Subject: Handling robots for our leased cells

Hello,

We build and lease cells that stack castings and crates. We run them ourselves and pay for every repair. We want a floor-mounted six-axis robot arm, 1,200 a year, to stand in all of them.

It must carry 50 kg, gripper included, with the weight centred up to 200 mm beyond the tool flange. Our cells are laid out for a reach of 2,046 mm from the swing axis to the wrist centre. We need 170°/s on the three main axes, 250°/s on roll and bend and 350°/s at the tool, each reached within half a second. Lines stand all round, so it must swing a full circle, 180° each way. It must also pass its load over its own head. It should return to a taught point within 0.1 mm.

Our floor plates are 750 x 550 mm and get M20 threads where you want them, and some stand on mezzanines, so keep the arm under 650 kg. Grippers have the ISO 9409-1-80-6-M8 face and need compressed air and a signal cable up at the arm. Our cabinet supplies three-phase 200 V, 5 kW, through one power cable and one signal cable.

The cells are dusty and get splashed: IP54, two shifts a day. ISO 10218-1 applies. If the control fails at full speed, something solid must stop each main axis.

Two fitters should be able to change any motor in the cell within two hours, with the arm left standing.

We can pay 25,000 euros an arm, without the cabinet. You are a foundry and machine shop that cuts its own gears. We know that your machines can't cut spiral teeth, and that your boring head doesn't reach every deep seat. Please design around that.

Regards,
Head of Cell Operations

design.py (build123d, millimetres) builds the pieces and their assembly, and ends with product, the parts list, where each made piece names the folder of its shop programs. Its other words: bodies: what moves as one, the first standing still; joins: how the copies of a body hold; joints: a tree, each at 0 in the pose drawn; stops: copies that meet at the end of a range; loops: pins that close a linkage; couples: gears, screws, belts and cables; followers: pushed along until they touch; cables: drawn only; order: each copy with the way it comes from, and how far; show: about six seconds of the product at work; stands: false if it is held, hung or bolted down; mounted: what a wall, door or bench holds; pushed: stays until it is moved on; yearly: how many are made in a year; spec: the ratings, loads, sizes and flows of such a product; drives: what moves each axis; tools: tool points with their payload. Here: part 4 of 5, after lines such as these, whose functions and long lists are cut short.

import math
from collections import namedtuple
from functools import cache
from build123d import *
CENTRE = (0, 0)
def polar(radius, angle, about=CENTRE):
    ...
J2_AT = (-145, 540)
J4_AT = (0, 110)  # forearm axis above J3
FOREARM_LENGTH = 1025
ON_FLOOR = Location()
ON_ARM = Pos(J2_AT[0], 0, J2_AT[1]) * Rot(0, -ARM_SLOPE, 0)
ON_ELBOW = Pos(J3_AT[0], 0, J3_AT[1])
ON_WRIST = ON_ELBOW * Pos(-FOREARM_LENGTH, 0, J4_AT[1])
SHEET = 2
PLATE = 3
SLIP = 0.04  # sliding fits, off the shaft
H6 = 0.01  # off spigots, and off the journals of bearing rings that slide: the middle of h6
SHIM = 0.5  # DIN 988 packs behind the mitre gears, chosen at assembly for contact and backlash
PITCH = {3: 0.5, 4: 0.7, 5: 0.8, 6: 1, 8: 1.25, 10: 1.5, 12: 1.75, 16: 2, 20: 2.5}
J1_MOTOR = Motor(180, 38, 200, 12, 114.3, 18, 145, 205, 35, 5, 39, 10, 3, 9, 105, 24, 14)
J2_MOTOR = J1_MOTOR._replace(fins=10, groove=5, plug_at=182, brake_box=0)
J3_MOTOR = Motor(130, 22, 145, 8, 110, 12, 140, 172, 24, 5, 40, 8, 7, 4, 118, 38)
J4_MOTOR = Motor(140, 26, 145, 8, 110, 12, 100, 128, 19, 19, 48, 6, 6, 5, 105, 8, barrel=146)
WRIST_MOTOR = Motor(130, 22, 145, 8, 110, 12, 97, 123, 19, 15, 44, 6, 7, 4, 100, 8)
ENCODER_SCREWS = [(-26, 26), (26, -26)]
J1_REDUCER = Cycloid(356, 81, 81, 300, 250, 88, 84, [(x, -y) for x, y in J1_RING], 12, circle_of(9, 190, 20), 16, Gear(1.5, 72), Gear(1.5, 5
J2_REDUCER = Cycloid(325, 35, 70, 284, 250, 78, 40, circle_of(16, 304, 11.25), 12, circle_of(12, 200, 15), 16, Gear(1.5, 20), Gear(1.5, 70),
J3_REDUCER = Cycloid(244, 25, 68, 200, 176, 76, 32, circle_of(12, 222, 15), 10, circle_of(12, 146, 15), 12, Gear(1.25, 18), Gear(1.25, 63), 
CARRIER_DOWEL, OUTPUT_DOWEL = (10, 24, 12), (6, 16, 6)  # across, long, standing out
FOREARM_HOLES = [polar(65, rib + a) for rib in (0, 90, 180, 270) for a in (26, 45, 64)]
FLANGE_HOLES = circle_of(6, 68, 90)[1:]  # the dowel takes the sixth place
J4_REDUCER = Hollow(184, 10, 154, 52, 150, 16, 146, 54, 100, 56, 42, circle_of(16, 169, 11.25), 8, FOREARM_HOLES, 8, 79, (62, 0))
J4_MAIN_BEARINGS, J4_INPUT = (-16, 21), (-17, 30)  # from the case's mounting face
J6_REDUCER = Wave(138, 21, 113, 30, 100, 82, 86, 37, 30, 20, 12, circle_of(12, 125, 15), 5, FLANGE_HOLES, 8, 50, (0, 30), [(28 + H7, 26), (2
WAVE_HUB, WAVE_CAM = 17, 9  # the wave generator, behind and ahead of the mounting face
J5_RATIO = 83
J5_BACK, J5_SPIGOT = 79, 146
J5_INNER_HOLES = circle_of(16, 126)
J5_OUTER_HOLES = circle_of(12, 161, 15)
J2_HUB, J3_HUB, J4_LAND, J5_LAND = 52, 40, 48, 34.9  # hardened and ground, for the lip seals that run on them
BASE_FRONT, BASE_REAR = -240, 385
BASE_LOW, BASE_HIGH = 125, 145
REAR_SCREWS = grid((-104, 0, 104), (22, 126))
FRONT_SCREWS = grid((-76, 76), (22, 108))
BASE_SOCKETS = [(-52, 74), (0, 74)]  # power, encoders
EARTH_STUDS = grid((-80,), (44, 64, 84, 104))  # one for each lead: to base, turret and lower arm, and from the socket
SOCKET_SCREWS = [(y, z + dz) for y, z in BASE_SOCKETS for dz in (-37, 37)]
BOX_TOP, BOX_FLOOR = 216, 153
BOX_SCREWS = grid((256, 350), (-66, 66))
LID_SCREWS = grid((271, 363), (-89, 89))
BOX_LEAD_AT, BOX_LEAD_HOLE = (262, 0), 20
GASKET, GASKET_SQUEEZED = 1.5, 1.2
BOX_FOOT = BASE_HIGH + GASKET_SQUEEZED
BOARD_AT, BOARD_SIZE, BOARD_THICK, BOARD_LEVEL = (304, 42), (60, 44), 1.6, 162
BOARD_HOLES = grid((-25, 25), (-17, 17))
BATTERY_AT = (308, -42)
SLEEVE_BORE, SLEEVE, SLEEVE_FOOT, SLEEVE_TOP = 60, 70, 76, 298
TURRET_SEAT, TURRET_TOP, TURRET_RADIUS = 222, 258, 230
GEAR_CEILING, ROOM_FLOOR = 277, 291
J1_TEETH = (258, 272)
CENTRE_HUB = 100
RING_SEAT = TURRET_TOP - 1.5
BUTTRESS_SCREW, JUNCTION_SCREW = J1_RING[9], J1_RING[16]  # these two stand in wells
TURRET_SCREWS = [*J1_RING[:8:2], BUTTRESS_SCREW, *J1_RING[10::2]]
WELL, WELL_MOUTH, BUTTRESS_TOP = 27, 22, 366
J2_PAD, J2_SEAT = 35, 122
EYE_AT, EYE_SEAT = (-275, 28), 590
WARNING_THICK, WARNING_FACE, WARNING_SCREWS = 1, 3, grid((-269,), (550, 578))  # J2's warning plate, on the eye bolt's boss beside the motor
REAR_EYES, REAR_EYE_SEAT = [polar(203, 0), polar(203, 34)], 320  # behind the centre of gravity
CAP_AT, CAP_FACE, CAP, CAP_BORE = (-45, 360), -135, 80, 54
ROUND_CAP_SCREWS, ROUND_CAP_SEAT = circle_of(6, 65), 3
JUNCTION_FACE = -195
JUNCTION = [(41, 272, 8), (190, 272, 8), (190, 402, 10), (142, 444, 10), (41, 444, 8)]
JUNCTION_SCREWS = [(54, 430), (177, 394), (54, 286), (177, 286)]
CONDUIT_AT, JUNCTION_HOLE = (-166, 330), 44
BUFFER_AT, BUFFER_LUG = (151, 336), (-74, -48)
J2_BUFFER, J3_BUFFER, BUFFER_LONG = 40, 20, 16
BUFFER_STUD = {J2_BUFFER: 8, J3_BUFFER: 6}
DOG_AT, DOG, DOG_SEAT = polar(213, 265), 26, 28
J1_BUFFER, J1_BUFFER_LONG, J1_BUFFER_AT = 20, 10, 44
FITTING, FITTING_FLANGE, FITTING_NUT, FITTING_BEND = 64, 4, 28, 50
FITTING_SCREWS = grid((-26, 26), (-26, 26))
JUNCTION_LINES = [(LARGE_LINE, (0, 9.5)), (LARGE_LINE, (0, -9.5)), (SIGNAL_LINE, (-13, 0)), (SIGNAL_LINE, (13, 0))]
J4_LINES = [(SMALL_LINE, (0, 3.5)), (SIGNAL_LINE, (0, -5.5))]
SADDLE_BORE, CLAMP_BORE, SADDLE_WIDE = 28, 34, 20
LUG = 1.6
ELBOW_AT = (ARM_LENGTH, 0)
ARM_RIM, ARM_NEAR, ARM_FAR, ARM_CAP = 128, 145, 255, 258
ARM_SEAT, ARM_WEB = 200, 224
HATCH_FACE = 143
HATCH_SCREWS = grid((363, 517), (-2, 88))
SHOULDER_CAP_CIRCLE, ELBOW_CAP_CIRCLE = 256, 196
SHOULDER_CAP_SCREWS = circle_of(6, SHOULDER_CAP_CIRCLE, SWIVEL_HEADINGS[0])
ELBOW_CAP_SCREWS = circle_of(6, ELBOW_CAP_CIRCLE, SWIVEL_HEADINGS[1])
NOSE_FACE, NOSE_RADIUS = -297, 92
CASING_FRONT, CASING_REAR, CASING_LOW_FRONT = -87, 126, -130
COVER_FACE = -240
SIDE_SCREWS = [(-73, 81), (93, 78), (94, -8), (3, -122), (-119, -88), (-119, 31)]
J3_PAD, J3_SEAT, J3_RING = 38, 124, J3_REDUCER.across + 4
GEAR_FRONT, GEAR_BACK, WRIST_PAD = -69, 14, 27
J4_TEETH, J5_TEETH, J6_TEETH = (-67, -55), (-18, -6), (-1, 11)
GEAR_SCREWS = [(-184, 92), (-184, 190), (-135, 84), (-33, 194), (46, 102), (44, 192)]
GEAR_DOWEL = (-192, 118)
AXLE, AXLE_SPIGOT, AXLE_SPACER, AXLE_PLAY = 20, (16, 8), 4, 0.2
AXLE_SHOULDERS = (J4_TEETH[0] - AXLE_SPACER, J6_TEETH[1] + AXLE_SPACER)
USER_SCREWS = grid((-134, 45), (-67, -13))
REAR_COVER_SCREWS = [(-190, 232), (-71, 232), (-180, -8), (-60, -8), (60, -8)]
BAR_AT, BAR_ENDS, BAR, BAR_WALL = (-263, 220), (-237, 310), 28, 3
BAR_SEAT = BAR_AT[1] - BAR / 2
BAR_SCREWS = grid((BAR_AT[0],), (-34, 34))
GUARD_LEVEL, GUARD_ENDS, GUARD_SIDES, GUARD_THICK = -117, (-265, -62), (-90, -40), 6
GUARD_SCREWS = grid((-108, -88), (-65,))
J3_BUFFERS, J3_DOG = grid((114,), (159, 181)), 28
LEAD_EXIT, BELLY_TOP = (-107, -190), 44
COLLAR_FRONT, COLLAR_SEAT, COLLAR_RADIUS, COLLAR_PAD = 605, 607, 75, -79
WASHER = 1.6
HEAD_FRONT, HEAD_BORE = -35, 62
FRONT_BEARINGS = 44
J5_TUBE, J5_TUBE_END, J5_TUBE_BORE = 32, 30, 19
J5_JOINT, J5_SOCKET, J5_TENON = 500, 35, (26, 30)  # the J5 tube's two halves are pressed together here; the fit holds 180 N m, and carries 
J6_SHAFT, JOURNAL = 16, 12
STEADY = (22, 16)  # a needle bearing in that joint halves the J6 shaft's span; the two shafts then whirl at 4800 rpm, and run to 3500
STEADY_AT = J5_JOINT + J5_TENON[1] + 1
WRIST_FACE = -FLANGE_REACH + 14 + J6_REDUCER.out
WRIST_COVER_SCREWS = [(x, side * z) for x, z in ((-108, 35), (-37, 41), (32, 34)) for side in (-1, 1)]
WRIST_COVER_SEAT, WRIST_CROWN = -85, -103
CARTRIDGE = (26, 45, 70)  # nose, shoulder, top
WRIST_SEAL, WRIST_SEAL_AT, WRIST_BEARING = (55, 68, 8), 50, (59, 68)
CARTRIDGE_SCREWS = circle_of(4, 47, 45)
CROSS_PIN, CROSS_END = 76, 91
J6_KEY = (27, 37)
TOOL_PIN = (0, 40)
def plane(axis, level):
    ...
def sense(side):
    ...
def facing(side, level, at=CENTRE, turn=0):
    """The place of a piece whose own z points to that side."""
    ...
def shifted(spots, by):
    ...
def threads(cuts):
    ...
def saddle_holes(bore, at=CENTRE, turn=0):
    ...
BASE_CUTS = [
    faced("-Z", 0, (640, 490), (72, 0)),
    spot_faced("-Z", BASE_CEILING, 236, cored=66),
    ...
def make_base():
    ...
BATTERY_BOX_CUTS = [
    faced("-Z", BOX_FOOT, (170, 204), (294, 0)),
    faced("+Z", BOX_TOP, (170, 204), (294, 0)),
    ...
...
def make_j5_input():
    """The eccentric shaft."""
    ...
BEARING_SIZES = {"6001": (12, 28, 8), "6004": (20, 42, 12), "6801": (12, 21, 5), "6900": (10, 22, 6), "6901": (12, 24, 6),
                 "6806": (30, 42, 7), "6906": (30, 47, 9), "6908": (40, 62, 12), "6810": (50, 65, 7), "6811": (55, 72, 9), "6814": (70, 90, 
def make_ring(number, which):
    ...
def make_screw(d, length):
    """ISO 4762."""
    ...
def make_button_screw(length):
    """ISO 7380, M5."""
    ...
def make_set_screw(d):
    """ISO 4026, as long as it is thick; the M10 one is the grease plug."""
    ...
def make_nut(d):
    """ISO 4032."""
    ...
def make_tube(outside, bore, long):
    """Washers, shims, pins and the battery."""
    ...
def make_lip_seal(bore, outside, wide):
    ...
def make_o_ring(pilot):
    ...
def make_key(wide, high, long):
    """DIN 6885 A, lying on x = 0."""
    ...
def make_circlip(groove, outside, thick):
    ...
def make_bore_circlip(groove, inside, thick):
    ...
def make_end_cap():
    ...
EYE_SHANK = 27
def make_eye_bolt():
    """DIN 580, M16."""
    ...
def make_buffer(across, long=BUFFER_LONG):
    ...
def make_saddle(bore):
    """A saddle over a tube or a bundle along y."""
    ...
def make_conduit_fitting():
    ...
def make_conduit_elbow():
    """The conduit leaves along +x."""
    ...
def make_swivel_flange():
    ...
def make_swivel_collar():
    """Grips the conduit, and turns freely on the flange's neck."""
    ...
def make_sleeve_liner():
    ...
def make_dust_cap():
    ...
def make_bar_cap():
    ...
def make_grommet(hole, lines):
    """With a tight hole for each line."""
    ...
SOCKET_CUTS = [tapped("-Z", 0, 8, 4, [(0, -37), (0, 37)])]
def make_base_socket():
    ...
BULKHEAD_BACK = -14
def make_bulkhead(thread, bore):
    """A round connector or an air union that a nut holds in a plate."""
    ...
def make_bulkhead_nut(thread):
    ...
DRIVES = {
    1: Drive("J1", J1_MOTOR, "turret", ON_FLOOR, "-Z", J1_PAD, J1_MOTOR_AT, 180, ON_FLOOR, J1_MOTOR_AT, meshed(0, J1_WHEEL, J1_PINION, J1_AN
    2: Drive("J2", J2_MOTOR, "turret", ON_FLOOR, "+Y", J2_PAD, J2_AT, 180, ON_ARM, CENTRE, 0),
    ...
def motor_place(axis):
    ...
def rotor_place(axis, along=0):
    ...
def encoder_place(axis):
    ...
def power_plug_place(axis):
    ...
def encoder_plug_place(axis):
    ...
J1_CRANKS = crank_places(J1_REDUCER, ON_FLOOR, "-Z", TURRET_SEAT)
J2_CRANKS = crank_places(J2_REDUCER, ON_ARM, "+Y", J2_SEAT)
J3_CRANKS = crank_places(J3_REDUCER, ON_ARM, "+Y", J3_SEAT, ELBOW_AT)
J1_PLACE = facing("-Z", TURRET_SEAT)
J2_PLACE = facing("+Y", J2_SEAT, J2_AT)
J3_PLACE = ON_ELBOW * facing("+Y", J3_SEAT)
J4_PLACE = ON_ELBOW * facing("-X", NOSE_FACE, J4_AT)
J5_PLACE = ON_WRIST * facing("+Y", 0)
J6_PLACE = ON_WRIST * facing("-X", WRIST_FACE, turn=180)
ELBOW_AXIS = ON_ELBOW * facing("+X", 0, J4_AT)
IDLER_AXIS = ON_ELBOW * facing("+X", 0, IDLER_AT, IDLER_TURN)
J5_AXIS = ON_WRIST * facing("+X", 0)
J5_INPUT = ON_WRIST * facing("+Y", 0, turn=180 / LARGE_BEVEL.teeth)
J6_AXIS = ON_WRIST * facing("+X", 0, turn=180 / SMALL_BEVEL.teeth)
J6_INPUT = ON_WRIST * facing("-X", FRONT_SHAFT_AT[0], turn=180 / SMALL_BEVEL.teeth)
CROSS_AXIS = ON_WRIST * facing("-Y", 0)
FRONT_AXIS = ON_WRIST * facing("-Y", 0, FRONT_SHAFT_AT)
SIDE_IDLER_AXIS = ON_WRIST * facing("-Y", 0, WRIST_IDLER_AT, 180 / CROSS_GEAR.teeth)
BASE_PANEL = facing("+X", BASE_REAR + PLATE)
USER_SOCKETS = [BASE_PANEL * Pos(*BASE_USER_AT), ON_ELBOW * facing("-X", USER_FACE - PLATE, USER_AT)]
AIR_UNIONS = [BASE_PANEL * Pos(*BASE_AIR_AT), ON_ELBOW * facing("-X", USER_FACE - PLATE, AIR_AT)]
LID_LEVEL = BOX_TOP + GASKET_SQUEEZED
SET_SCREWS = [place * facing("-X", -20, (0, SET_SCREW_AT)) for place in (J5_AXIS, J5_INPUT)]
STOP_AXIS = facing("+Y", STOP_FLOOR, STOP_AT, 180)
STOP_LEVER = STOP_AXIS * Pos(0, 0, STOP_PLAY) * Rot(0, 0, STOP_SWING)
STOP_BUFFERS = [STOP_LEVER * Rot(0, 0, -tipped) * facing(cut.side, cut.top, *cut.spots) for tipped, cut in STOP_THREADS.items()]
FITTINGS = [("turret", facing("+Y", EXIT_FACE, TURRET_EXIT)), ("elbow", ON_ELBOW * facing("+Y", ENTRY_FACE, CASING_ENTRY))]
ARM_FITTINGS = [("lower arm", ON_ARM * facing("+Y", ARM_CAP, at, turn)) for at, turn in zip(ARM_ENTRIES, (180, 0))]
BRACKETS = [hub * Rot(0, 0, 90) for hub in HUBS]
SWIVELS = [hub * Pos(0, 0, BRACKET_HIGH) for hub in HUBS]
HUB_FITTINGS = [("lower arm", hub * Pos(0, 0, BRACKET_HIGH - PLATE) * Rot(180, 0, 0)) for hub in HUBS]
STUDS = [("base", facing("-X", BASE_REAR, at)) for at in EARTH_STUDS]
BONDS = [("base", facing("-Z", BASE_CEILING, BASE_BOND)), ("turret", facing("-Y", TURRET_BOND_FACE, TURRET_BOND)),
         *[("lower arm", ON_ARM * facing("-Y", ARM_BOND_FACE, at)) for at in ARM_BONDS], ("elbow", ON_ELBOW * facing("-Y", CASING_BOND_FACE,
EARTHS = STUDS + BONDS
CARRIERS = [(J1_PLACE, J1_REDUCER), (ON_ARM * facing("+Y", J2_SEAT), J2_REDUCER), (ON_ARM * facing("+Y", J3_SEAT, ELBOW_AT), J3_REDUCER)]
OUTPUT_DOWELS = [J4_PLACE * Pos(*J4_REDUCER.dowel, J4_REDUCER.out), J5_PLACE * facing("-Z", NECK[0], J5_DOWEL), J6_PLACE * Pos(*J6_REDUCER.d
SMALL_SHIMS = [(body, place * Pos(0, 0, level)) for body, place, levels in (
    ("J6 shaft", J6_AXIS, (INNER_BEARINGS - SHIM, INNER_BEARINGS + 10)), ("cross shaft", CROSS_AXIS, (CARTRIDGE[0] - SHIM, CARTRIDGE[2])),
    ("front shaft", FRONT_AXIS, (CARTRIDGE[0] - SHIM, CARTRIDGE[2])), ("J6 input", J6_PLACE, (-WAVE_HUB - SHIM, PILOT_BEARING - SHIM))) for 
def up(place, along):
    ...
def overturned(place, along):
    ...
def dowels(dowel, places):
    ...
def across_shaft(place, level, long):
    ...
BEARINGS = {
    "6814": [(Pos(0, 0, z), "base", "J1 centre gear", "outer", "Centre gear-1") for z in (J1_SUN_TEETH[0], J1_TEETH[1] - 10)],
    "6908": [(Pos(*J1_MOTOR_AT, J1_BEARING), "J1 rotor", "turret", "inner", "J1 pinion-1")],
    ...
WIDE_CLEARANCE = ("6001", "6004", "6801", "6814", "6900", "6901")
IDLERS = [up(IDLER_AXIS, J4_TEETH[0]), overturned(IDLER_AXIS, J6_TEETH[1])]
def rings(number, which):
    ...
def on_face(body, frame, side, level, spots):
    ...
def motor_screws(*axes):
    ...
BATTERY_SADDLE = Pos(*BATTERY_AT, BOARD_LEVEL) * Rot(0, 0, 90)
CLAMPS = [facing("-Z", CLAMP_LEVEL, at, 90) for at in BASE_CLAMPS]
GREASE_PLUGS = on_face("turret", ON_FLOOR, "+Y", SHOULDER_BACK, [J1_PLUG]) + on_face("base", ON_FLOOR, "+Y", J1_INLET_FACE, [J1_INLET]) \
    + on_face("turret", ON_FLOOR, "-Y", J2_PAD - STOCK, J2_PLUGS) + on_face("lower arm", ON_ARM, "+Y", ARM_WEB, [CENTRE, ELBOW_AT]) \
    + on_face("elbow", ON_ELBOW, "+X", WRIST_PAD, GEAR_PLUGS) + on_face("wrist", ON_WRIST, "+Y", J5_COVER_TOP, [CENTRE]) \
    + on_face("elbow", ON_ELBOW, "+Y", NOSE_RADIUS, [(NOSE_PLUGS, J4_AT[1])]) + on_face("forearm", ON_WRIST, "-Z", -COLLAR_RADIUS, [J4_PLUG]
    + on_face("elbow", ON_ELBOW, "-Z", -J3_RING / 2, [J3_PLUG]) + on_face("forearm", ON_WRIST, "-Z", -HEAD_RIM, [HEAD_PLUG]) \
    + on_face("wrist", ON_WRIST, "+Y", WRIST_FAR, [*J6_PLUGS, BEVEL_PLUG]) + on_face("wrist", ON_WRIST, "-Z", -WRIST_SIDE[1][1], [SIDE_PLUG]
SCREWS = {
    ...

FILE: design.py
    "Plate screw": (6, 12, on_face("base", ON_FLOOR, "+X", BASE_REAR + PLATE, REAR_SCREWS) + on_face("base", ON_FLOOR, "-X", BASE_FRONT - PLATE, FRONT_SCREWS)),
    "Socket screw": (4, 10, on_face("base", ON_FLOOR, "-X", BASE_REAR, SOCKET_SCREWS)),
    "Earth screw": (6, 25, [(body, up(place, LUG)) for body, place in STUDS]),
    "Bonding screw": (6, 10, [(body, up(place, LUG)) for body, place in BONDS]),
    "Bar screw": (6, 16, on_face("elbow", ON_ELBOW, "+Z", BAR_SEAT + BAR_WALL, BAR_SCREWS)),
    "Box screw": (6, 20, on_face("base", ON_FLOOR, "+Z", BOX_FLOOR, BOX_SCREWS)),
    "Board screw": (3, 8, on_face("base", ON_FLOOR, "+Z", BOARD_LEVEL + BOARD_THICK, shifted(BOARD_HOLES, BOARD_AT))),
    "Turret screw": (12, 60, on_face("turret", ON_FLOOR, "+Z", RING_SEAT, TURRET_SCREWS)),
    "Large motor screw": (12, 35, motor_screws(1, 2)),
    "Small motor screw": (8, 25, motor_screws(3, 4, 5, 6)),
    "Encoder screw": (4, 40, [(DRIVES[a].link, encoder_place(a) * facing("-Z", ENCODER_SEAT, s)) for a in DRIVES for s in ENCODER_SCREWS]),
    "J1 pinion screw": (8, 40, [("J1 rotor", rotor_place(1, J1_SCREW_SEAT))]),
    "J2 pinion screw": (8, 55, [("J2 rotor", rotor_place(2, J2_PINION.teeth[0].end))]),
    "J3 pinion screw": (6, 50, [("J3 rotor", rotor_place(3, J3_PINION.teeth[0].end))]),
    "Wrist pinion screw": (6, 20, [(f"J{a} rotor", rotor_place(a, DRIVES[a].motor.shoulder + PINION_LONG + 3)) for a in (4, 5, 6)]),
    "Junction screw": (8, 25, on_face("turret", ON_FLOOR, "-Y", JUNCTION_FACE - 12, JUNCTION_SCREWS)),
    "Round cap screw": (3, 8, on_face("turret", ON_FLOOR, "-Y", CAP_FACE - ROUND_CAP_SEAT, shifted(ROUND_CAP_SCREWS, CAP_AT))),
    "J2 case screw": (12, 55, on_face("turret", ON_FLOOR, "+Y", J2_SEAT + J2_REDUCER.flange, shifted(J2_REDUCER.case_holes, J2_AT))),
    "J2 carrier screw": (16, 45, on_face("lower arm", ON_ARM, "+Y", ARM_WEB, J2_REDUCER.out_holes)),
    "J3 carrier screw": (12, 45, on_face("lower arm", ON_ARM, "+Y", ARM_WEB, shifted(J3_REDUCER.out_holes, ELBOW_AT))),
    "J3 case screw": (10, 45, on_face("elbow", ON_ELBOW, "+Y", J3_SEAT + J3_REDUCER.flange, J3_REDUCER.case_holes)),
    "J4 case screw": (8, 25, on_face("elbow", ON_ELBOW, "-X", NOSE_FACE - J4_REDUCER.flange, shifted(J4_REDUCER.case_holes, J4_AT))),
    "Gear case screw": (8, 90, on_face("elbow", ON_ELBOW, "+X", 9, GEAR_SCREWS)),
    "Rear cover screw": (5, 16, on_face("elbow", ON_ELBOW, "+X", CASING_REAR + 5, REAR_COVER_SCREWS)),
    "Fitting screw": (5, 12, [(body, place * Pos(*hole, FITTING_FLANGE)) for body, place in FITTINGS + ARM_FITTINGS for hole in FITTING_SCREWS]),
    "Saddle screw": (5, 12, [("base", place * Pos(*hole, 2)) for place, bore in zip([BATTERY_SADDLE, *CLAMPS], (SADDLE_BORE, CLAMP_BORE, CLAMP_BORE)) for hole in saddle_holes(bore)]),
    "Forearm screw": (8, 80, on_face("forearm", ON_WRIST, "-X", COLLAR_SEAT - WASHER, FOREARM_HOLES)),
    "Cartridge screw": (4, 35, [(body, place * Pos(*s, CARTRIDGE[2])) for body, place in (("forearm", CROSS_AXIS), ("wrist", FRONT_AXIS)) for s in CARTRIDGE_SCREWS]),
    "J5 carrier screw": (5, 40, on_face("forearm", ON_WRIST, "+Y", J5_BACK - 6, J5_INNER_HOLES)),
    "J5 case screw": (5, 35, on_face("wrist", ON_WRIST, "+Y", J5_COVER_RIM, J5_OUTER_HOLES)),
    "J6 case screw": (5, 30, on_face("wrist", ON_WRIST, "-X", WRIST_FACE - J6_REDUCER.flange, J6_REDUCER.case_holes)),
    "Stud screw": (5, 35, [("wrist", up(SIDE_IDLER_AXIS, STUD_TOP + STUD_WASHER))]),
    "Wrist cover screw": (5, 25, on_face("wrist", ON_WRIST, "-Y", WRIST_COVER_SEAT, WRIST_COVER_SCREWS)),
    "Flange screw": (8, 16, [("flange", J6_PLACE * Pos(*s, FLANGE_SEAT)) for s in FLANGE_HOLES]),
    "Lid screw": (5, 10, on_face("base", ON_FLOOR, "+Z", LID_LEVEL + SHEET, LID_SCREWS)),
    "Hatch screw": (5, 10, on_face("lower arm", ON_ARM, "-Y", HATCH_FACE - SHEET, HATCH_SCREWS)),
    "Cap screw": (5, 10, on_face("lower arm", ON_ARM, "+Y", ARM_CAP + SHEET, SHOULDER_CAP_SCREWS[::3] + shifted(ELBOW_CAP_SCREWS[::3], ELBOW_AT))),
    "Bracket screw": (5, 16, [("lower arm", place * Pos(*polar(circle / 2, angle), PLATE)) for place, circle in zip(BRACKETS, (SHOULDER_CAP_CIRCLE, ELBOW_CAP_CIRCLE)) for angle in (30, 150, 210, 330)]),
    "Swivel screw": (5, 20, [("lower arm", place * Pos(*hole, FITTING_FLANGE)) for place in SWIVELS for hole in FITTING_SCREWS]),
    "Side cover screw": (5, 12, on_face("elbow", ON_ELBOW, "-Y", COVER_FACE - SHEET - WARNING_THICK, SIDE_SCREWS[:2]) + on_face("elbow", ON_ELBOW, "-Y", COVER_FACE - SHEET, SIDE_SCREWS[2:])),
    "Warning screw": (4, 8, on_face("turret", ON_FLOOR, "-Y", WARNING_FACE - WARNING_THICK, WARNING_SCREWS)),
    "User plate screw": (5, 12, on_face("elbow", ON_ELBOW, "-X", USER_FACE - PLATE, USER_SCREWS)),
    "Guard screw": (5, 16, on_face("elbow", ON_ELBOW, "-Z", GUARD_LEVEL - GUARD_THICK, GUARD_SCREWS)),
}
BUTTON_HEADS = ("Lid screw", "Hatch screw", "Cap screw", "Side cover screw", "Guard screw", "Stud screw")


def screws(name):
    d, length, places = SCREWS[name]
    screw = make_button_screw(length) if name in BUTTON_HEADS else make_screw(d, length)
    return [place * screw for _, place in places]


def copies_of(piece, places):
    return [place * piece for place in places]


if __name__ == "__main__":
    assembly = Compound(children=[
        make_base(),  # Base-1
        facing("+X", BASE_REAR) * make_connector_plate(),  # Connector plate-1
        *copies_of(make_base_socket(), [BASE_PANEL * Pos(*at) for at in BASE_SOCKETS]),  # Base socket
        *copies_of(make_bulkhead(26, 20), USER_SOCKETS),  # User socket
        *copies_of(make_bulkhead_nut(26), [up(place, -PLATE - 5) for place in USER_SOCKETS]),  # Socket nut
        *copies_of(make_bulkhead(16, 8), AIR_UNIONS),  # Air union
        *copies_of(make_bulkhead_nut(16), [up(place, -PLATE - 5) for place in AIR_UNIONS]),  # Union nut
        facing("+X", BASE_FRONT - PLATE) * make_front_plate(),  # Front plate-1
        Pos(0, 0, (BASE_HIGH + BOX_FOOT - GASKET) / 2) * make_box_gasket(),  # Box gasket-1
        make_battery_box(),  # Battery box-1
        Pos(0, 0, (BOX_TOP + LID_LEVEL - GASKET) / 2) * make_lid_gasket(),  # Lid gasket-1
        Pos(0, 0, LID_LEVEL) * make_battery_lid(),  # Battery lid-1
        Pos(*BOX_LEAD_AT, BOX_FLOOR + 2) * make_grommet(BOX_LEAD_HOLE, [(3, CENTRE)]),  # Lead grommet-1
        *copies_of(make_nut(6), [BASE_PANEL * Pos(*at) for at in EARTH_STUDS]),  # Earth nut
        Pos(*BOARD_AT, BOARD_LEVEL) * make_battery_board(),  # Battery board-1
        facing("+X", BATTERY_AT[0] - 27, (BATTERY_AT[1], BOARD_LEVEL + SADDLE_BORE / 2)) * make_tube(SADDLE_BORE, 0, 54),  # Battery-1
        BATTERY_SADDLE * make_saddle(SADDLE_BORE),  # Saddle-1
        *copies_of(make_saddle(CLAMP_BORE), CLAMPS),  # Harness clamp
        *copies_of(make_tube(13, 6.4, LUG), [place for _, place in EARTHS]),  # Earth lug
        STOP_LEVER * make_stop_lever(),  # Stop lever-1
        *copies_of(make_buffer(J1_BUFFER, J1_BUFFER_LONG), STOP_BUFFERS),  # Swing buffer
        STOP_AXIS * make_stop_pin(),  # Stop pin-1
        make_sleeve_liner(),  # Sleeve liner-1
        make_cable_sleeve(),  # Cable sleeve-1
        J1_PLACE * make_cycloid_case(J1_REDUCER),  # J1 reducer case-1
        J1_PLACE * make_cycloid_carrier(J1_REDUCER),  # J1 reducer carrier-1
        *copies_of(make_crank(J1_REDUCER), J1_CRANKS),  # J1 reducer crank
        up(J1_PLACE, -5) * make_o_ring(J1_REDUCER.pilot),  # J1 O-ring-1
        make_centre_gear(),  # Centre gear-1
        make_centre_wheel(),  # Centre wheel-1
        Pos(CENTRE_HUB / 2 - 2, 0, sum(CENTRE_KEY) / 2) * make_key(6, 4, 12),  # Centre key-1
        Pos(0, 0, J1_TEETH[1]) * make_circlip(67, 80, 2.5),  # Sleeve circlip-1
        *dowels(CARRIER_DOWEL, [place * Pos(*size.dowel, size.out) for place, size in CARRIERS]),  # Carrier dowel

        make_turret(),  # Turret-1
        overturned(ON_FLOOR, GEAR_CEILING + 8) * make_lip_seal(SLEEVE - H6, 85, 8),  # Sleeve seal-1
        facing("-Z", TURRET_SEAT, DOG_AT) * make_swing_dog(),  # Swing dog-1
        plane("Y", WARNING_FACE).location * make_j2_warning_plate(),  # J2 warning plate-1
        *copies_of(make_eye_bolt(), [Pos(*EYE_AT, EYE_SEAT) * Rot(0, 0, -35), *[Pos(*at, REAR_EYE_SEAT) for at in REAR_EYES]]),  # Eye bolt
        *copies_of(make_buffer(J2_BUFFER), [facing("-X", BUFFER_LUG[0], BUFFER_AT), facing("+X", BUFFER_LUG[1], BUFFER_AT)]),  # Buffer
        make_junction_cover(),  # Junction cover-1
        facing("-Y", CAP_FACE, CAP_AT) * make_round_cap(),  # Round cap-1
        facing("-X", JUNCTION[0][0], CONDUIT_AT) * make_grommet(JUNCTION_HOLE, JUNCTION_LINES),  # Grommet-1
        Pos(*BUTTRESS_SCREW, BUTTRESS_TOP) * make_grommet(WELL_MOUTH, []),  # Well plug-1
        *copies_of(make_conduit_fitting(), [place for _, place in FITTINGS]),  # Conduit fitting
        *copies_of(make_conduit_elbow(), [place for _, place in ARM_FITTINGS + HUB_FITTINGS]),  # Conduit elbow
        ON_ELBOW * Pos(*LEAD_EXIT, BELLY_TOP) * make_grommet(24, J4_LINES),  # Small grommet-1
        motor_place(1) * make_motor_frame(J1_MOTOR),  # J1 motor frame-1
        motor_place(1) * make_motor_stator(J1_MOTOR),  # J1 motor stator-1
        motor_place(1) * make_motor_brake(J1_MOTOR),  # J1 motor brake-1
        rotor_place(1) * make_motor_rotor(J1_MOTOR),  # J1 motor rotor-1
        rotor_place(1) * make_j1_pinion(),  # J1 pinion-1
        motor_place(2) * make_motor_frame(J2_MOTOR),  # J2 motor frame-1
        motor_place(2) * make_motor_stator(J2_MOTOR),  # J2 motor stator-1
        motor_place(2) * make_motor_brake(J2_MOTOR),  # J2 motor brake-1
        rotor_place(2) * make_motor_rotor(J2_MOTOR),  # J2 motor rotor-1
        rotor_place(2) * make_j2_pinion(),  # J2 pinion-1
        up(motor_place(2), 7) * make_lip_seal(J2_HUB, 68, 8),  # J2 pinion seal-1
        J2_PLACE * make_cycloid_case(J2_REDUCER),  # J2 reducer case-1
        ON_ARM * facing("+Y", J2_SEAT) * make_cycloid_carrier(J2_REDUCER),  # J2 reducer carrier-1
        *copies_of(make_crank(J2_REDUCER), J2_CRANKS),  # J2 reducer crank
        up(J2_PLACE, -5) * make_o_ring(J2_REDUCER.pilot),  # J2 O-ring-1

        ON_ARM * make_lower_arm(),  # Lower arm-1
        ON_ARM * plane("Y", HATCH_FACE).location * make_arm_hatch(),  # Arm hatch-1
        ON_ARM * facing("+Y", ARM_CAP) * make_shoulder_cap(),  # Shoulder cap-1
        ON_ARM * facing("+Y", ARM_CAP, ELBOW_AT) * make_elbow_cap(),  # Elbow cap-1
        BRACKETS[0] * make_shoulder_bracket(),  # Shoulder bracket-1
        BRACKETS[1] * make_elbow_bracket(),  # Elbow bracket-1
        *copies_of(make_swivel_flange(), SWIVELS),  # Swivel flange
        *copies_of(make_swivel_collar(), SWIVELS),  # Swivel collar
        *copies_of(make_nut(5), [place * Pos(*hole, FITTING_FLANGE) for _, place in HUB_FITTINGS for hole in FITTING_SCREWS]),  # Swivel nut
        J3_PLACE * make_cycloid_case(J3_REDUCER),  # J3 reducer case-1
        ON_ARM * facing("+Y", J3_SEAT, ELBOW_AT) * make_cycloid_carrier(J3_REDUCER),  # J3 reducer carrier-1
        *copies_of(make_crank(J3_REDUCER), J3_CRANKS),  # J3 reducer crank
        up(J3_PLACE, -5) * make_o_ring(J3_REDUCER.pilot),  # J3 O-ring-1

        ON_ELBOW * make_elbow_casing(),  # Elbow casing-1
        ON_ELBOW * plane("Y", COVER_FACE).location * make_side_cover(),  # Side cover-1
        ON_ELBOW * plane("Y", COVER_FACE - SHEET).location * make_j3_warning_plate(),  # J3 warning plate-1
        ON_ELBOW * make_rear_cover(),  # Rear cover-1
        ON_ELBOW * facing("+X", USER_FACE - PLATE) * make_user_plate(),  # User plate-1
        ON_ELBOW * Pos(0, 0, GUARD_LEVEL - GUARD_THICK) * make_cable_guard(),  # Cable guard-1
        ON_ELBOW * facing("+Y", 0, BAR_AT, 90) * make_dress_bar(),  # Dress bar-1
        *copies_of(make_bar_cap(), [ON_ELBOW * facing(side, y, BAR_AT) for side, y in zip(("-Y", "+Y"), BAR_ENDS)]),  # Bar cap
        *copies_of(make_buffer(J3_BUFFER), [ON_ELBOW * facing(side, sense(side) * J3_DOG / 2, at) for side in ("-X", "+X") for at in J3_BUFFERS]),  # Elbow buffer
        USER_SOCKETS[1] * make_dust_cap(),  # Dust cap-1
        motor_place(3) * make_motor_frame(J3_MOTOR),  # J3 motor frame-1
        motor_place(3) * make_motor_stator(J3_MOTOR),  # J3 motor stator-1
        motor_place(3) * make_motor_brake(J3_MOTOR),  # J3 motor brake-1
        rotor_place(3) * make_motor_rotor(J3_MOTOR),  # J3 motor rotor-1
        rotor_place(3) * make_j3_pinion(),  # J3 pinion-1
        up(motor_place(3), 7) * make_lip_seal(J3_HUB, 55, 7),  # J3 pinion seal-1
        motor_place(4) * make_motor_frame(J4_MOTOR),  # J4 motor frame-1
        motor_place(4) * make_motor_stator(J4_MOTOR),  # J4 motor stator-1
        motor_place(4) * make_motor_brake(J4_MOTOR),  # J4 motor brake-1
        rotor_place(4) * make_motor_rotor(J4_MOTOR),  # J4 motor rotor-1
        *copies_of(make_motor_frame(WRIST_MOTOR), map(motor_place, (5, 6))),  # Wrist motor frame
        *copies_of(make_motor_stator(WRIST_MOTOR), map(motor_place, (5, 6))),  # Wrist motor stator
        *copies_of(make_motor_brake(WRIST_MOTOR), map(motor_place, (5, 6))),  # Wrist motor brake
        *copies_of(make_motor_rotor(WRIST_MOTOR), map(rotor_place, (5, 6))),  # Wrist motor rotor
        *copies_of(make_encoder(), map(encoder_place, DRIVES)),  # Encoder
        *copies_of(make_elbow_plug(14), map(encoder_plug_place, DRIVES)),  # Encoder plug
        power_plug_place(1) * make_elbow_plug(38),  # J1 power plug-1
        power_plug_place(2) * make_elbow_plug(38),  # J2 power plug-1
        power_plug_place(3) * make_elbow_plug(34),  # J3 power plug-1
        *copies_of(make_elbow_plug(20), map(power_plug_place, (4, 5, 6))),  # Small power plug
        *copies_of(make_wrist_pinion(), [rotor_place(4, J4_MOTOR.shoulder), rotor_place(5, WRIST_MOTOR.shoulder + PINION_LONG) * Rot(180, 0, 0), rotor_place(6, WRIST_MOTOR.shoulder)]),  # Wrist pinion
        *copies_of(make_tube(26, 6.6, 3), [rotor_place(a, DRIVES[a].motor.shoulder + PINION_LONG) for a in (4, 5, 6)]),  # Pinion washer
        ON_ELBOW * make_gear_case(),  # Gear case-1
        ON_ELBOW * facing("+X", GEAR_FRONT - 8, GEAR_DOWEL) * make_tube(6, 0, 16),  # Gear case dowel-1
        IDLER_AXIS * make_idler_axle(),  # Idler axle-1
        *copies_of(make_tube(26, AXLE + 0.1, AXLE_SPACER), [up(IDLER_AXIS, level) for level in (AXLE_SHOULDERS[0], J6_TEETH[1])]),  # Idler spacer
        *copies_of(make_idler(), IDLERS),  # Idler
        *copies_of(make_bore_circlip(IDLER.grooves[0].across, 37, 1.75), [up(place, IDLER.grooves[0].start) for place in IDLERS]),  # Idler circlip
        ELBOW_AXIS * make_j4_shaft(),  # J4 shaft-1
        up(ELBOW_AXIS, GEAR_FRONT - 15) * make_lip_seal(J4_LAND, 62, 7),  # J4 shaft seal-1
        up(ELBOW_AXIS, J4_CLIP - 1.75) * make_circlip(39.5, 49, 1.75),  # J4 circlip-1
        up(ELBOW_AXIS, J4_TEETH[1] - 7 - FLOAT_GAP) * make_tube(41.4, 36, FLOAT_GAP),  # Wave washer-1

        overturned(J4_PLACE, J4_BOSS_TOP) * make_lip_seal(*J4_SEAL),  # J5 shaft seal-1
        *dowels(OUTPUT_DOWEL, OUTPUT_DOWELS),  # Output dowel
        ELBOW_AXIS * make_j5_wheel(),  # J5 wheel-1
        up(J6_AXIS, FOREARM_LENGTH) * make_j6_wheel(),  # J6 wheel-1
        *copies_of(make_key(6, 4, 18), [ELBOW_AXIS * Pos(J4_REDUCER.bore / 2 - 2.4, 0, sum(J4_KEY) / 2)] + [place * Pos(J5_TUBE_END / 2 - 2.4, 0, J5_KEYS[end] + 11) for place, end in ((J5_AXIS, 0), (J5_AXIS, 1), (J5_INPUT, 0))]),  # Key
        *copies_of(make_key(4, 4, 10), [place * Pos(JOURNAL / 2 - 2.5, 0, level) for place, level in ((J6_AXIS, J6_REAR - 6), (J6_INPUT, sum(J6_KEY) / 2))]),  # J6 key
        up(ELBOW_AXIS, J5_TEETH[1]) * make_circlip(28.6, 35, 1.5),  # J5 circlip-1
        up(J6_AXIS, J6_REAR) * make_circlip(11.5, 15.5, 1),  # J6 circlip-1
        J4_PLACE * make_j4_case(),  # J4 reducer case-1
        J4_PLACE * make_j4_carrier(),  # J4 reducer carrier-1
        J4_PLACE * make_j4_input(),  # J4 reducer input-1
        *copies_of(make_ring("J4 main", "inner"), [up(J4_PLACE, level) for level in J4_MAIN_BEARINGS]),  # J4 reducer bearing inner
        *copies_of(make_ring("J4 main", "outer"), [up(J4_PLACE, level) for level in J4_MAIN_BEARINGS]),  # J4 reducer bearing outer

        ON_WRIST * make_forearm(),  # Forearm-1
        up(J5_AXIS, HEAD_FRONT) * make_end_cap(),  # Head cap-1
        J5_AXIS * make_j5_shaft(),  # J5 shaft-1
        J5_AXIS * make_j5_rear_shaft(),  # J5 rear shaft-1
        J6_AXIS * make_j6_shaft(),  # J6 shaft-1
        up(J5_AXIS, STEADY_AT) * make_tube(STEADY[0], J6_SHAFT + SLIP, STEADY[1]),  # Steady bearing-1
        up(J5_AXIS, J5_ENDS[1] - 5 - SPRING_GAP) * make_tube(20.8, 17, SPRING_GAP),  # J6 wave washer-1
        *copies_of(make_tube(16, 8.4, WASHER), [ON_WRIST * facing("-X", COLLAR_SEAT, hole) for hole in FOREARM_HOLES]),  # Forearm washer
        *copies_of(make_tube(42, 30.1, SHIM), [up(place, FRONT_BEARINGS - SHIM) for place in (J5_AXIS, J5_INPUT)]),  # Large shim
        *copies_of(make_tube(18, 12.1, SHIM), [place for _, place in SMALL_SHIMS]),  # Small shim
        *copies_of(make_j5_bevel(), [J5_AXIS, J5_INPUT]),  # J5 bevel
        *copies_of(make_set_screw(5), SET_SCREWS),  # Bevel set screw
        *copies_of(make_bevel_shaft(), [J6_AXIS, CROSS_AXIS, FRONT_AXIS]),  # Bevel shaft
        CROSS_AXIS * make_cartridge(),  # Cartridge-1
        FRONT_AXIS * make_front_cartridge(),  # Front cartridge-1
        *copies_of(make_tube(15, JOURNAL + 0.1, CARTRIDGE[2] - CARTRIDGE[0] - 12), [up(place, CARTRIDGE[0] + 6) for place in (CROSS_AXIS, FRONT_AXIS)]),  # Cartridge spacer
        *copies_of(make_tube(23.7, 19, SPRING_GAP), [up(place, CARTRIDGE[2] - 6 - SPRING_GAP) for place in (CROSS_AXIS, FRONT_AXIS)]),  # Cartridge wave washer
        J5_PLACE * make_j5_case(),  # J5 reducer case-1
        J5_PLACE * make_j5_carrier(),  # J5 reducer carrier-1
        J5_INPUT * make_j5_input(),  # J5 reducer input-1
        J5_PLACE * make_j5_cover(),  # J5 cover-1

        ON_WRIST * make_wrist_housing(),  # Wrist housing-1
        up(CROSS_AXIS, WRIST_SEAL_AT) * make_lip_seal(CARTRIDGE_LAND, *WRIST_SEAL[1:]),  # Wrist seal-1
        ON_WRIST * make_wrist_cover(),  # Wrist cover-1
        *copies_of(make_side_gear(), [CROSS_AXIS, FRONT_AXIS]),  # Side gear
        SIDE_IDLER_AXIS * make_side_idler(),  # Side idler-1
        up(SIDE_IDLER_AXIS, SIDE_BEARING - 1) * make_bore_circlip(SIDE_IDLER.grooves[0].across, 18, 1),  # Side idler circlip-1
        SIDE_IDLER_AXIS * make_idler_stud(),  # Idler stud-1
        up(SIDE_IDLER_AXIS, STUD_TOP) * make_tube(15, 5.3, STUD_WASHER),  # Stud washer-1
        J6_INPUT * make_flange_bevel(),  # Flange bevel-1
        up(J6_PLACE, WAVE_CAM) * make_tube(16, 12.1, PILOT_BEARING - SHIM - WAVE_CAM),  # J6 spacer-1
        *copies_of(make_tube(4, 0, 16), [across_shaft(place, CROSS_PIN, 16) for place in (J6_AXIS, CROSS_AXIS, FRONT_AXIS)]),  # Cross pin
        J6_PLACE * make_wave_case(J6_REDUCER),  # J6 reducer case-1
        J6_PLACE * make_j6_seal_ring(),  # J6 reducer seal ring-1
        J6_PLACE * make_wave_output(J6_REDUCER),  # J6 reducer flexspline-1
        up(J6_INPUT, J6_FACE) * make_wave_generator(J6_REDUCER),  # J6 reducer wave generator-1
        J6_PLACE * make_tool_flange(),  # Tool flange-1
        J6_PLACE * Pos(*TOOL_PIN, FLANGE_FACE - 10) * make_tube(8, 0, 24),  # Tool pin-1

        *copies_of(make_set_screw(10), [place for _, place in GREASE_PLUGS]),  # Grease plug
        *rings("6814", "inner"),  # Bearing 6814 inner
        *rings("6814", "outer"),  # Bearing 6814 outer
        *rings("6908", "inner"),  # Bearing 6908 inner
        *rings("6908", "outer"),  # Bearing 6908 outer
        *rings("6810", "inner"),  # Bearing 6810 inner
        *rings("6810", "outer"),  # Bearing 6810 outer
        *rings("6001", "inner"),  # Bearing 6001 inner
        *rings("6001", "outer"),  # Bearing 6001 outer
        *rings("6806", "inner"),  # Bearing 6806 inner
        *rings("6806", "outer"),  # Bearing 6806 outer
        *rings("6004", "inner"),  # Bearing 6004 inner
        *rings("6004", "outer"),  # Bearing 6004 outer
        *rings("6906", "inner"),  # Bearing 6906 inner
        *rings("6906", "outer"),  # Bearing 6906 outer
        *rings("6801", "inner"),  # Bearing 6801 inner
        *rings("6801", "outer"),  # Bearing 6801 outer
        *rings("6901", "inner"),  # Bearing 6901 inner
        *rings("6901", "outer"),  # Bearing 6901 outer
        *rings("6811", "inner"),  # Bearing 6811 inner
        *rings("6811", "outer"),  # Bearing 6811 outer
        *rings("6900", "inner"),  # Bearing 6900 inner
        *rings("6900", "outer"),  # Bearing 6900 outer
        *screws("J1 carrier screw"),  # J1 carrier screw
        *screws("Sleeve screw"),  # Sleeve screw
        *screws("Plate screw"),  # Plate screw
        *screws("Socket screw"),  # Socket screw
        *screws("Earth screw"),  # Earth screw
        *screws("Bar screw"),  # Bar screw
        *screws("Box screw"),  # Box screw
        *screws("Board screw"),  # Board screw
        *screws("Turret screw"),  # Turret screw
        *screws("Bonding screw"),  # Bonding screw
        *screws("Large motor screw"),  # Large motor screw
        *screws("Small motor screw"),  # Small motor screw
        *screws("Encoder screw"),  # Encoder screw
        *screws("J1 pinion screw"),  # J1 pinion screw
        *screws("J2 pinion screw"),  # J2 pinion screw
        *screws("J3 pinion screw"),  # J3 pinion screw
        *screws("Wrist pinion screw"),  # Wrist pinion screw
        *screws("Junction screw"),  # Junction screw
        *screws("J2 case screw"),  # J2 case screw
        *screws("J2 carrier screw"),  # J2 carrier screw
        *screws("J3 carrier screw"),  # J3 carrier screw
        *screws("J3 case screw"),  # J3 case screw
        *screws("J4 case screw"),  # J4 case screw
        *screws("Gear case screw"),  # Gear case screw
        *screws("Rear cover screw"),  # Rear cover screw
        *screws("Fitting screw"),  # Fitting screw
        *screws("Saddle screw"),  # Saddle screw
        *screws("Forearm screw"),  # Forearm screw
        *screws("Cartridge screw"),  # Cartridge screw
        *screws("J5 carrier screw"),  # J5 carrier screw
        *screws("J5 case screw"),  # J5 case screw
        *screws("J6 case screw"),  # J6 case screw
        *screws("Stud screw"),  # Stud screw
        *screws("Wrist cover screw"),  # Wrist cover screw
        *screws("Flange screw"),  # Flange screw
        *screws("Lid screw"),  # Lid screw
        *screws("Hatch screw"),  # Hatch screw
        *screws("Cap screw"),  # Cap screw
        *screws("Side cover screw"),  # Side cover screw
        *screws("User plate screw"),  # User plate screw
        *screws("Guard screw"),  # Guard screw
        *screws("Warning screw"),  # Warning screw
        *screws("Round cap screw"),  # Round cap screw
        *screws("Bracket screw"),  # Bracket screw
        *screws("Swivel screw"),  # Swivel screw
    ])


# ================================================================ pieces
GREY, DARK, BLACK = "#c6c9d4 paint", "#55565a paint", "black paint"
IRON, DUCTILE, ALLOY, MILD, STRONG = "cast iron", "ductile iron", "aluminium A356", "steel DC01", "structural steel S355"
GEAR_STEEL, SHAFT_STEEL, TOUGH_STEEL, BAR_ALLOY = "case-hardening steel 16MnCr5", "steel C45", "alloy steel 42CrMo4", "aluminium 6061-T6"


def made(name, material, finish="steel", cuts=()):
    return {name: {"folder": name.lower().replace(" ", "_"), "material": material, "finish": finish, **({"threads": threads(cuts)} if cuts else {})}}


def bought(name, sold_as, grams, finish="steel", material="steel", cuts=(), **more):
    return {name: {"bought": sold_as, "material": material, "finish": finish, "grams": grams, **({"threads": threads(cuts)} if cuts else {}), **more}}


def standard(name, sold_as, finish="blackened steel"):
    return {name: {"bought": sold_as, "finish": finish}}


def thread(male, d, pitch, start, end):
    return [{"male": male, "d": d, "pitch": pitch, "from": (0, 0, start), "to": (0, 0, end)}]


def motor_pieces(name, motor, sold_as, frame, stator, brake, rotor):
    return bought(f"{name} motor frame", sold_as, frame, BLACK, "aluminium") | bought(f"{name} motor stator", sold_as, stator, "copper") \
        | bought(f"{name} motor brake", sold_as, brake, BLACK, cuts=brake_cuts(motor)) | bought(f"{name} motor rotor", sold_as, rotor, cuts=rotor_cuts(motor))


def cycloid_pieces(name, size, sold_as, finish, case, carrier, crank):
    return bought(f"{name} reducer case", sold_as, case, finish, cuts=[c for c in cycloid_case_cuts(size) if c.kind == "tap"]) \
        | bought(f"{name} reducer carrier", sold_as, carrier, cuts=carrier_cuts(size)) | bought(f"{name} reducer crank", sold_as, crank) \
        | bought(f"{name} O-ring", f"O-ring {0.98 * (size.pilot - 1.6 * O_RING_CORD):.0f} x {O_RING_CORD} NBR, stretched 2 % in its groove", round(size.pilot / 37), "black rubber", "rubber NBR")


def wave_pieces(name, size, sold_as, case, cup, generator):
    return bought(f"{name} reducer case", sold_as, case, GREY) | bought(f"{name} reducer flexspline", sold_as, cup, cuts=output_cuts(size)) | bought(f"{name} reducer wave generator", sold_as, generator)


def lip_seal(name, bore, outside, wide):
    return bought(name, f"radial shaft seal DIN 3760 {bore} x {outside} x {wide} FKM", round(outside * wide / 25), "black rubber", "rubber FKM")


def bearing_pieces(number):
    bore, outside, wide = BEARING_SIZES[number]
    grams = round((outside ** 2 - bore ** 2) * wide / 225)
    sold_as = f"sealed deep-groove ball bearing {number}-2RS{' C3' * (number in WIDE_CLEARANCE)}, {bore} x {outside} x {wide}"
    return bought(f"Bearing {number} inner", sold_as, round(0.3 * grams, 1)) | bought(f"Bearing {number} outer", sold_as, round(0.7 * grams, 1))


def screw_piece(name):
    d, length, _ = SCREWS[name]
    return standard(name, f"{'ISO7380' if name in BUTTON_HEADS else 'ISO4762'} M{d}x{length}", "zinc steel" if name in BUTTON_HEADS or name in BRIGHT_SCREWS else "blackened steel")


BRIGHT_SCREWS = ("Turret screw", "Junction screw", "Wrist cover screw", "J4 case screw", "J6 case screw", "J5 case screw", "Forearm screw", "User plate screw", "Saddle screw", "Large motor screw", "Small motor screw",
                 "Earth screw", "Bar screw", "Warning screw")
J4_UNIT = f"hollow cycloidal reducer, 184 case, ratio {J4_REDUCER.ratio}, with two angular-contact main bearings for 1850 N m of tilt, 3700 in an emergency stop"
J5_UNIT = f"flat cycloidal reducer, 172 case, ratio {J5_RATIO}, with cross-roller bearing"
J6_UNIT = "strain wave reducer unit, size 32, ratio 50, with cross-roller bearing"
PIECES = [
    made("Base", IRON, DARK, BASE_CUTS), made("Turret", DUCTILE, GREY, TURRET_CUTS), made("Lower arm", DUCTILE, GREY, LOWER_ARM_CUTS),
    made("Battery box", ALLOY, DARK, BATTERY_BOX_CUTS), made("Junction cover", ALLOY, GREY, JUNCTION_COVER_CUTS), made("Elbow casing", ALLOY, GREY, ELBOW_CASING_CUTS),
    made("Gear case", ALLOY, "aluminium", GEAR_CASE_CUTS), made("Rear cover", ALLOY, GREY), made("Forearm", ALLOY, GREY, FOREARM_CUTS),
    made("Wrist housing", ALLOY, GREY, WRIST_HOUSING_CUTS), made("Wrist cover", ALLOY, GREY),
    *[made(name, MILD, DARK) for name in ("Connector plate", "Front plate")],
    *[made(name, MILD, GREY) for name in ("Battery lid", "Arm hatch", "Shoulder cap", "Elbow cap", "Side cover", "User plate")],
    made("Cable guard", STRONG, BLACK), made("Dress bar", STRONG, GREY), made("Battery board", "FR4", "green plastic"),
    *[made(name, GEAR_STEEL) for name in ("Centre gear", "Centre wheel", "J1 pinion", "J2 pinion", "J3 pinion", "Wrist pinion", "Idler", "J4 shaft", "J5 wheel", "J6 wheel", "Bevel shaft", "Flange bevel", "Side gear", "Side idler")],
    *[made(name, SHAFT_STEEL) for name in ("Cable sleeve", "Idler axle", "Cartridge", "Front cartridge", "Idler stud")],
    made("J5 shaft", SHAFT_STEEL), made("J6 shaft", "hardened shaft steel"), made("J5 rear shaft", SHAFT_STEEL),
    made("Stop lever", STRONG, DARK), made("Stop pin", TOUGH_STEEL, "blackened steel"),
    made("J5 bevel", GEAR_STEEL, cuts=J5_BEVEL.cuts),
    made("Swing dog", TOUGH_STEEL, GREY), made("Tool flange", SHAFT_STEEL, "zinc steel", TOOL_FLANGE.cuts), made("J5 cover", BAR_ALLOY, GREY, J5_COVER.cuts), made("Round cap", BAR_ALLOY, GREY),
    *[made(name, "rubber EPDM", "black rubber") for name in ("Box gasket", "Lid gasket")],
    *[made(name, MILD, GREY) for name in ("Shoulder bracket", "Elbow bracket")],

    motor_pieces("J1", J1_MOTOR, "AC servo motor 3.7 kW 200 V 23.5 N m 4000 rpm, 180 frame, short shaft, with 24 V brake", 6000, 8000, 4000, 5500),
    motor_pieces("J2", J2_MOTOR, "AC servo motor 4.4 kW 200 V 28.4 N m 4000 rpm, 180 frame, short shaft, with 24 V brake", 6000, 8000, 4000, 5500),
    motor_pieces("J3", J3_MOTOR, "AC servo motor 2.2 kW 200 V 10.5 N m 4000 rpm, 130 frame, short shaft, with 24 V brake", 2600, 4200, 2200, 2400),
    motor_pieces("J4", J4_MOTOR, "AC servo motor 1 kW 200 V 3.2 N m 4500 rpm, 140 frame, with oil seal and 24 V brake", 1900, 2600, 1600, 1500),
    motor_pieces("Wrist", WRIST_MOTOR, "AC servo motor 1 kW 200 V 3.2 N m 4500 rpm, 130 frame, with oil seal and 24 V brake", 1700, 2500, 1500, 1400),
    bought("Encoder", "absolute multi-turn encoder 17 bit 5 V, hollow shaft", 350, "black plastic", "PBT-GF30"),
    bought("Encoder plug", "keyed elbow plug, 7 poles, 5 A", 25, "black plastic", "PA6"),
    bought("J1 power plug", "keyed elbow plug MS3108 size 24, 7 poles, 46 A, 90 A peak", 220, "zinc", "aluminium"),
    bought("J2 power plug", "keyed elbow plug MS3108 size 24, 7 poles, 46 A, 90 A peak, with boot", 220, "black plastic", "aluminium"),
    bought("J3 power plug", "keyed elbow plug MS3108 size 18, 6 poles, 23 A, 46 A peak", 110, "zinc", "aluminium"),
    bought("Small power plug", "keyed low elbow plug for servo motors to 1 kW, 20 across, 6 poles, 9 A, 24 A peak", 30, "zinc", "aluminium"),
    cycloid_pieces("J1", J1_REDUCER, "hollow cycloidal reducer, 356 case, 1960 N m, 4900 peak, with main bearings", DARK, 22000, 24000, 950),
    cycloid_pieces("J2", J2_REDUCER, "cycloidal reducer, 325 case, 3136 N m, 7840 peak, with main bearings", "steel", 14000, 22000, 1400),
    cycloid_pieces("J3", J3_REDUCER, "cycloidal reducer, 244 case, 1078 N m, 2695 peak, with main bearings", "steel", 6500, 9000, 600),
    bought("J4 reducer case", J4_UNIT, 2700, GREY), bought("J4 reducer carrier", J4_UNIT, 5000, cuts=output_cuts(J4_REDUCER)), bought("J4 reducer input", J4_UNIT, 550),
    bought("J4 reducer bearing inner", J4_UNIT, 130), bought("J4 reducer bearing outer", J4_UNIT, 300),
    wave_pieces("J6", J6_REDUCER, J6_UNIT, 1700, 950, 400), bought("J6 reducer seal ring", J6_UNIT, 150, "blackened steel"),
    bought("J5 reducer case", J5_UNIT, 1250, GREY), bought("J5 reducer carrier", J5_UNIT, 3300), bought("J5 reducer input", J5_UNIT, 500),

    *map(bearing_pieces, BEARINGS), *map(screw_piece, SCREWS),
    lip_seal("Sleeve seal", SLEEVE, 85, 8), lip_seal("J2 pinion seal", J2_HUB, 68, 8), lip_seal("J3 pinion seal", J3_HUB, 55, 7), lip_seal("J4 shaft seal", J4_LAND, 62, 7),
    lip_seal("J5 shaft seal", J5_SOCKET, *J4_SEAL[1:]), lip_seal("Wrist seal", *WRIST_SEAL),
    bought("Steady bearing", "sealed drawn-cup needle roller bearing HK 1616-2RS, 16 x 22 x 16", 15),
    bought("Head cap", "sealing end cap 62 x 5 NBR", 15, "black rubber", "rubber NBR"),
    standard("Grease plug", "ISO4026 M10x10", "zinc steel"),
    standard("Bevel set screw", "ISO4026 M5x5"), standard("Earth nut", "ISO4032 M6", "zinc steel"), standard("Swivel nut", "ISO4032 M5", "zinc steel"),
    standard("Forearm washer", "ISO7089 M8", "zinc steel"), bought("Stud washer", "washer DIN 9021 5.3 x 15 x 1.2", 1.5),
    bought("Large shim", "shim pack DIN 988 30 x 42 x 0.5", 2.7), bought("Small shim", "shim pack DIN 988 12 x 18 x 0.5", 0.6), bought("J6 spacer", "spacer sleeve 12 x 16 x 8.5", 6),
    bought("Cartridge spacer", "spacer sleeve 12 x 15 x 32", 15), bought("Idler spacer", "spacer ring 20 x 26 x 4", 7),
    bought("Wave washer", "wave spring washer for a 42 bearing, 4 free, 2 fitted, 300 N", 3, "blackened steel", "spring steel"),
    *[bought(name, f"wave spring washer for a {across} bearing, 3 free, {SPRING_GAP} fitted, 80 N", 0.5, "blackened steel", "spring steel") for name, across in (("J6 wave washer", 21), ("Cartridge wave washer", 24))],
    standard("Carrier dowel", "ISO2338 10x24", "steel"), standard("Output dowel", "ISO2338 6x16", "steel"),
    standard("Gear case dowel", "ISO2338 6x16", "steel"), standard("Cross pin", "ISO2338 4x16", "steel"), standard("Tool pin", "ISO2338 8x24", "brass"),
    bought("Pinion washer", "shaft end washer 6.6 x 26 x 3", 12),
    bought("Key", "parallel key DIN 6885-3 A 6 x 4 x 18", 3), bought("J6 key", "parallel key DIN 6885 A 4 x 4 x 10", 1),
    bought("Centre key", "parallel key DIN 6885-3 A 6 x 4 x 12", 2),
    *[bought(f"{name} circlip", f"circlip DIN {size}", grams, "blackened steel", "spring steel", flexible=True) for name, size, grams in (
        ("Sleeve", "471 70 x 2.5", 22), ("J4", "471 42 x 1.75", 6), ("J5", "471 30 x 1.5", 3), ("J6", "471 12 x 1", 0.6), ("Idler", "472 42 x 1.75", 5.4), ("Side idler", "472 22 x 1", 1.1))],
    bought("Eye bolt", "eye bolt DIN 580 M16", 280, BLACK, threads=thread(True, 16, 2, 0, -EYE_SHANK)),
    *[bought(name, f"stop buffer {across} x {long}, polyurethane 95 Shore A, with M{stud} stud", grams, "black rubber", "TPU", threads=thread(True, stud, PITCH[stud], 0, -10))
      for name, across, long, grams in (("Swing buffer", J1_BUFFER, J1_BUFFER_LONG, 12), ("Buffer", J2_BUFFER, BUFFER_LONG, 40), ("Elbow buffer", J3_BUFFER, BUFFER_LONG, 20))
      for stud in [BUFFER_STUD[across]]],
    *[bought(name, f"engraved aluminium warning plate {size}: sling and lock the arm before this motor is pulled", grams, "#e8b800 paint", "aluminium")
      for name, size, grams in (("J2 warning plate", "54 x 44 x 1", 6), ("J3 warning plate", "182 x 22 x 1", 11))],
    bought("Saddle", "two-hole pipe clip 28", 30, "zinc steel"), bought("Bar cap", "ribbed tube end plug 28 x 3", 9, "grey plastic", "TPE"),
    bought("Grommet", "slit sealing grommet 44, for lines of 17, 17, 5 and 5", 15, "black rubber", "rubber EPDM"),
    bought("Small grommet", "slit sealing grommet 24, for lines of 9 and 5", 6, "black rubber", "rubber EPDM"),
    bought("Conduit fitting", "flanged conduit fitting NW 36, straight, IP66, with gasket and strain relief", 55, "black plastic", "PA6"),
    bought("Conduit elbow", "flanged conduit fitting NW 36, 90 degree bend, IP66, with gasket and strain relief", 90, "black plastic", "PA6"),
    *[bought(f"Swivel {part}", "flanged swivel conduit fitting NW 36, turns without end, IP66, with gasket", grams, "black plastic", "PA6") for part, grams in (("flange", 25), ("collar", 30))],
    bought("Harness clamp", "rubber-lined two-hole cable clamp for bundles of 30 to 34", 40, "zinc steel"),
    bought("Sleeve liner", "flanged polyamide cable liner 60 x 56 x 205", 85, "white plastic", "PA6"), bought("Dust cap", "dust cap for a round socket, 33", 8, "black rubber", "rubber EPDM"),
    bought("Earth lug", "serrated ring terminal M6, for 6 mm2", 1.4, "zinc", "copper"),
    bought("Lead grommet", "sealing cable grommet 20 x 3", 4, "black rubber", "rubber EPDM"), bought("Well plug", "blind sealing grommet 22", 6, "black rubber", "rubber EPDM"),
    bought("Battery", "lithium battery pack 3.6 V 8 Ah with lead, plug and fuse", 60, "#7a4fa0 plastic", "PVC"),
    bought("Base socket", "keyed modular panel socket with earth, 88 x 40, up to 42 poles; power modules 40 A, 90 A peak", 260, "zinc", "aluminium", SOCKET_CUTS),
    bought("User socket", "keyed round panel socket M26, 24 poles, 2 A", 60, "blackened steel", "aluminium", threads=thread(True, 26, 1.5, 0, BULKHEAD_BACK)),
    bought("Air union", "bulkhead air union M16 for 8 mm hose", 45, "chrome", "brass", threads=thread(True, 16, 1.5, 0, BULKHEAD_BACK)),
    bought("Socket nut", "lock nut M26 x 1.5", 12, "zinc steel", threads=thread(False, 26, 1.5, 0, 5)),
    bought("Union nut", "lock nut M16 x 1.5", 8, "brass", "brass", threads=thread(False, 16, 1.5, 0, 5)),
]


# ================================================================ bodies and joins
def copy(name, *numbers):
    return [f"{name}-{n}" for n in numbers or (1,)]


def ones(*names):
    return [f"{name}-1" for name in names]


def motor_part(axis, part):
    return f"{DRIVES[axis].name} motor {part}-{2 if axis == 6 else 1}"


def power_plug(axis):
    return f"J{axis} power plug-1" if axis < 4 else f"Small power plug-{axis - 3}"


def motor_housing(*axes):
    return [name for a in axes for name in (*[motor_part(a, part) for part in ("frame", "stator", "brake")], f"Encoder-{a}", f"Encoder plug-{a}", power_plug(a))]


def bearing(number, n=1):
    return [f"Bearing {number} inner-{n}", f"Bearing {number} outer-{n}"]


BODIES = {
    "base": ones("Base", "Cable sleeve", "J1 reducer carrier"), "stop lever": ["Stop lever-1", *copy("Swing buffer", 1, 2)],
    "turret": ones("Turret", "J2 warning plate", "J1 reducer case", "J1 O-ring", "Sleeve seal", "Swing dog", "Conduit fitting", "Junction cover", "Round cap", "Grommet", "Well plug", "J2 pinion seal", "J2 reducer case", "J2 O-ring")
    + copy("Buffer", 1, 2) + copy("Eye bolt", 1, 2, 3) + motor_housing(1, 2),
    "lower arm": ones("Lower arm", "Arm hatch", "Shoulder cap", "Elbow cap", "J2 reducer carrier", "J3 reducer carrier", "Shoulder bracket", "Elbow bracket")
    + copy("Carrier dowel", 2, 3) + copy("Conduit elbow", 1, 2, 3, 4) + copy("Swivel flange", 1, 2) + copy("Swivel nut", *range(1, 9)),
    "shoulder swivel": ["Swivel collar-1"], "elbow swivel": ["Swivel collar-2"],
    "elbow": ones("Elbow casing", "J3 warning plate", "J3 reducer case", "J3 O-ring", "Side cover", "Rear cover", "User plate", "Cable guard", "Dress bar", "Dust cap", "J3 pinion seal", "Gear case", "Gear case dowel",
                  "Idler axle", "Small grommet", "J4 shaft seal", "J4 reducer case") + copy("J4 reducer bearing outer", 1, 2) + copy("Idler spacer", 1, 2) + copy("Bar cap", 1, 2) + copy("Elbow buffer", 1, 2, 3, 4)
    + ["Conduit fitting-2", "User socket-2", "Socket nut-2", "Air union-2", "Union nut-2"] + motor_housing(3, 4, 5, 6),
    "forearm": ones("Forearm", "J4 reducer carrier", "Head cap", "Cartridge", "Cartridge wave washer", "J5 reducer carrier", "J5 shaft seal") + copy("J4 reducer bearing inner", 1, 2)
    + copy("Output dowel", 1, 2) + copy("Forearm washer", *range(1, 13)),
    "wrist": ones("Wrist housing", "Wrist seal", "Wrist cover", "J5 reducer case", "J5 cover", "Idler stud", "J6 reducer case", "J6 reducer seal ring", "Front cartridge", "Stud washer")
    + ["Cartridge wave washer-2"],
    "flange": ones("Tool flange", "Tool pin", "J6 reducer flexspline") + ["Output dowel-3"],
    "J1 centre gear": ones("Centre gear", "Centre wheel", "Centre key"),
    **{f"J{a} rotor": [motor_part(a, "rotor"), f"J{a} pinion-1"] for a in (1, 2, 3)},
    **{f"J{a} rotor": [motor_part(a, "rotor"), f"Wrist pinion-{a - 3}", f"Pinion washer-{a - 3}"] for a in (4, 5, 6)},
    **{f"J{a} crank {k}": [f"J{a} reducer crank-{k}"] for a in (1, 2, 3) for k in (1, 2, 3)},
    "J4 shaft": ones("J4 shaft", "Key", "J4 reducer input", "J4 circlip", "Wave washer"), "J4 idler": ones("Idler", "Idler circlip"),
    "J5 input": ["J5 reducer input-1", "J5 bevel-2", "Bevel set screw-2", "Large shim-2", "Key-4"],
    "J5 shaft": ones("J5 shaft", "J5 rear shaft", "J5 bevel", "Bevel set screw", "J5 circlip", "Steady bearing", "J6 wave washer", "Large shim") + copy("Key", 2, 3), "J5 wheel": ["J5 wheel-1"],
    "J6 input": ["Flange bevel-1", "J6 reducer wave generator-1", "J6 key-2", "J6 spacer-1"], "front shaft": ["Bevel shaft-3", "Cartridge spacer-2", "Side gear-2", "Cross pin-3"],
    "side idler": ones("Side idler", "Side idler circlip"), "cross gear": ["Side gear-1"], "cross shaft": ["Bevel shaft-2", "Cartridge spacer-1", "Cross pin-2"],
    "J6 shaft": ones("J6 shaft", "Bevel shaft", "Cross pin", "J6 key", "J6 circlip"), "J6 wheel": ["J6 wheel-1"], "J6 idler": ["Idler-2", "Idler circlip-2"],
}
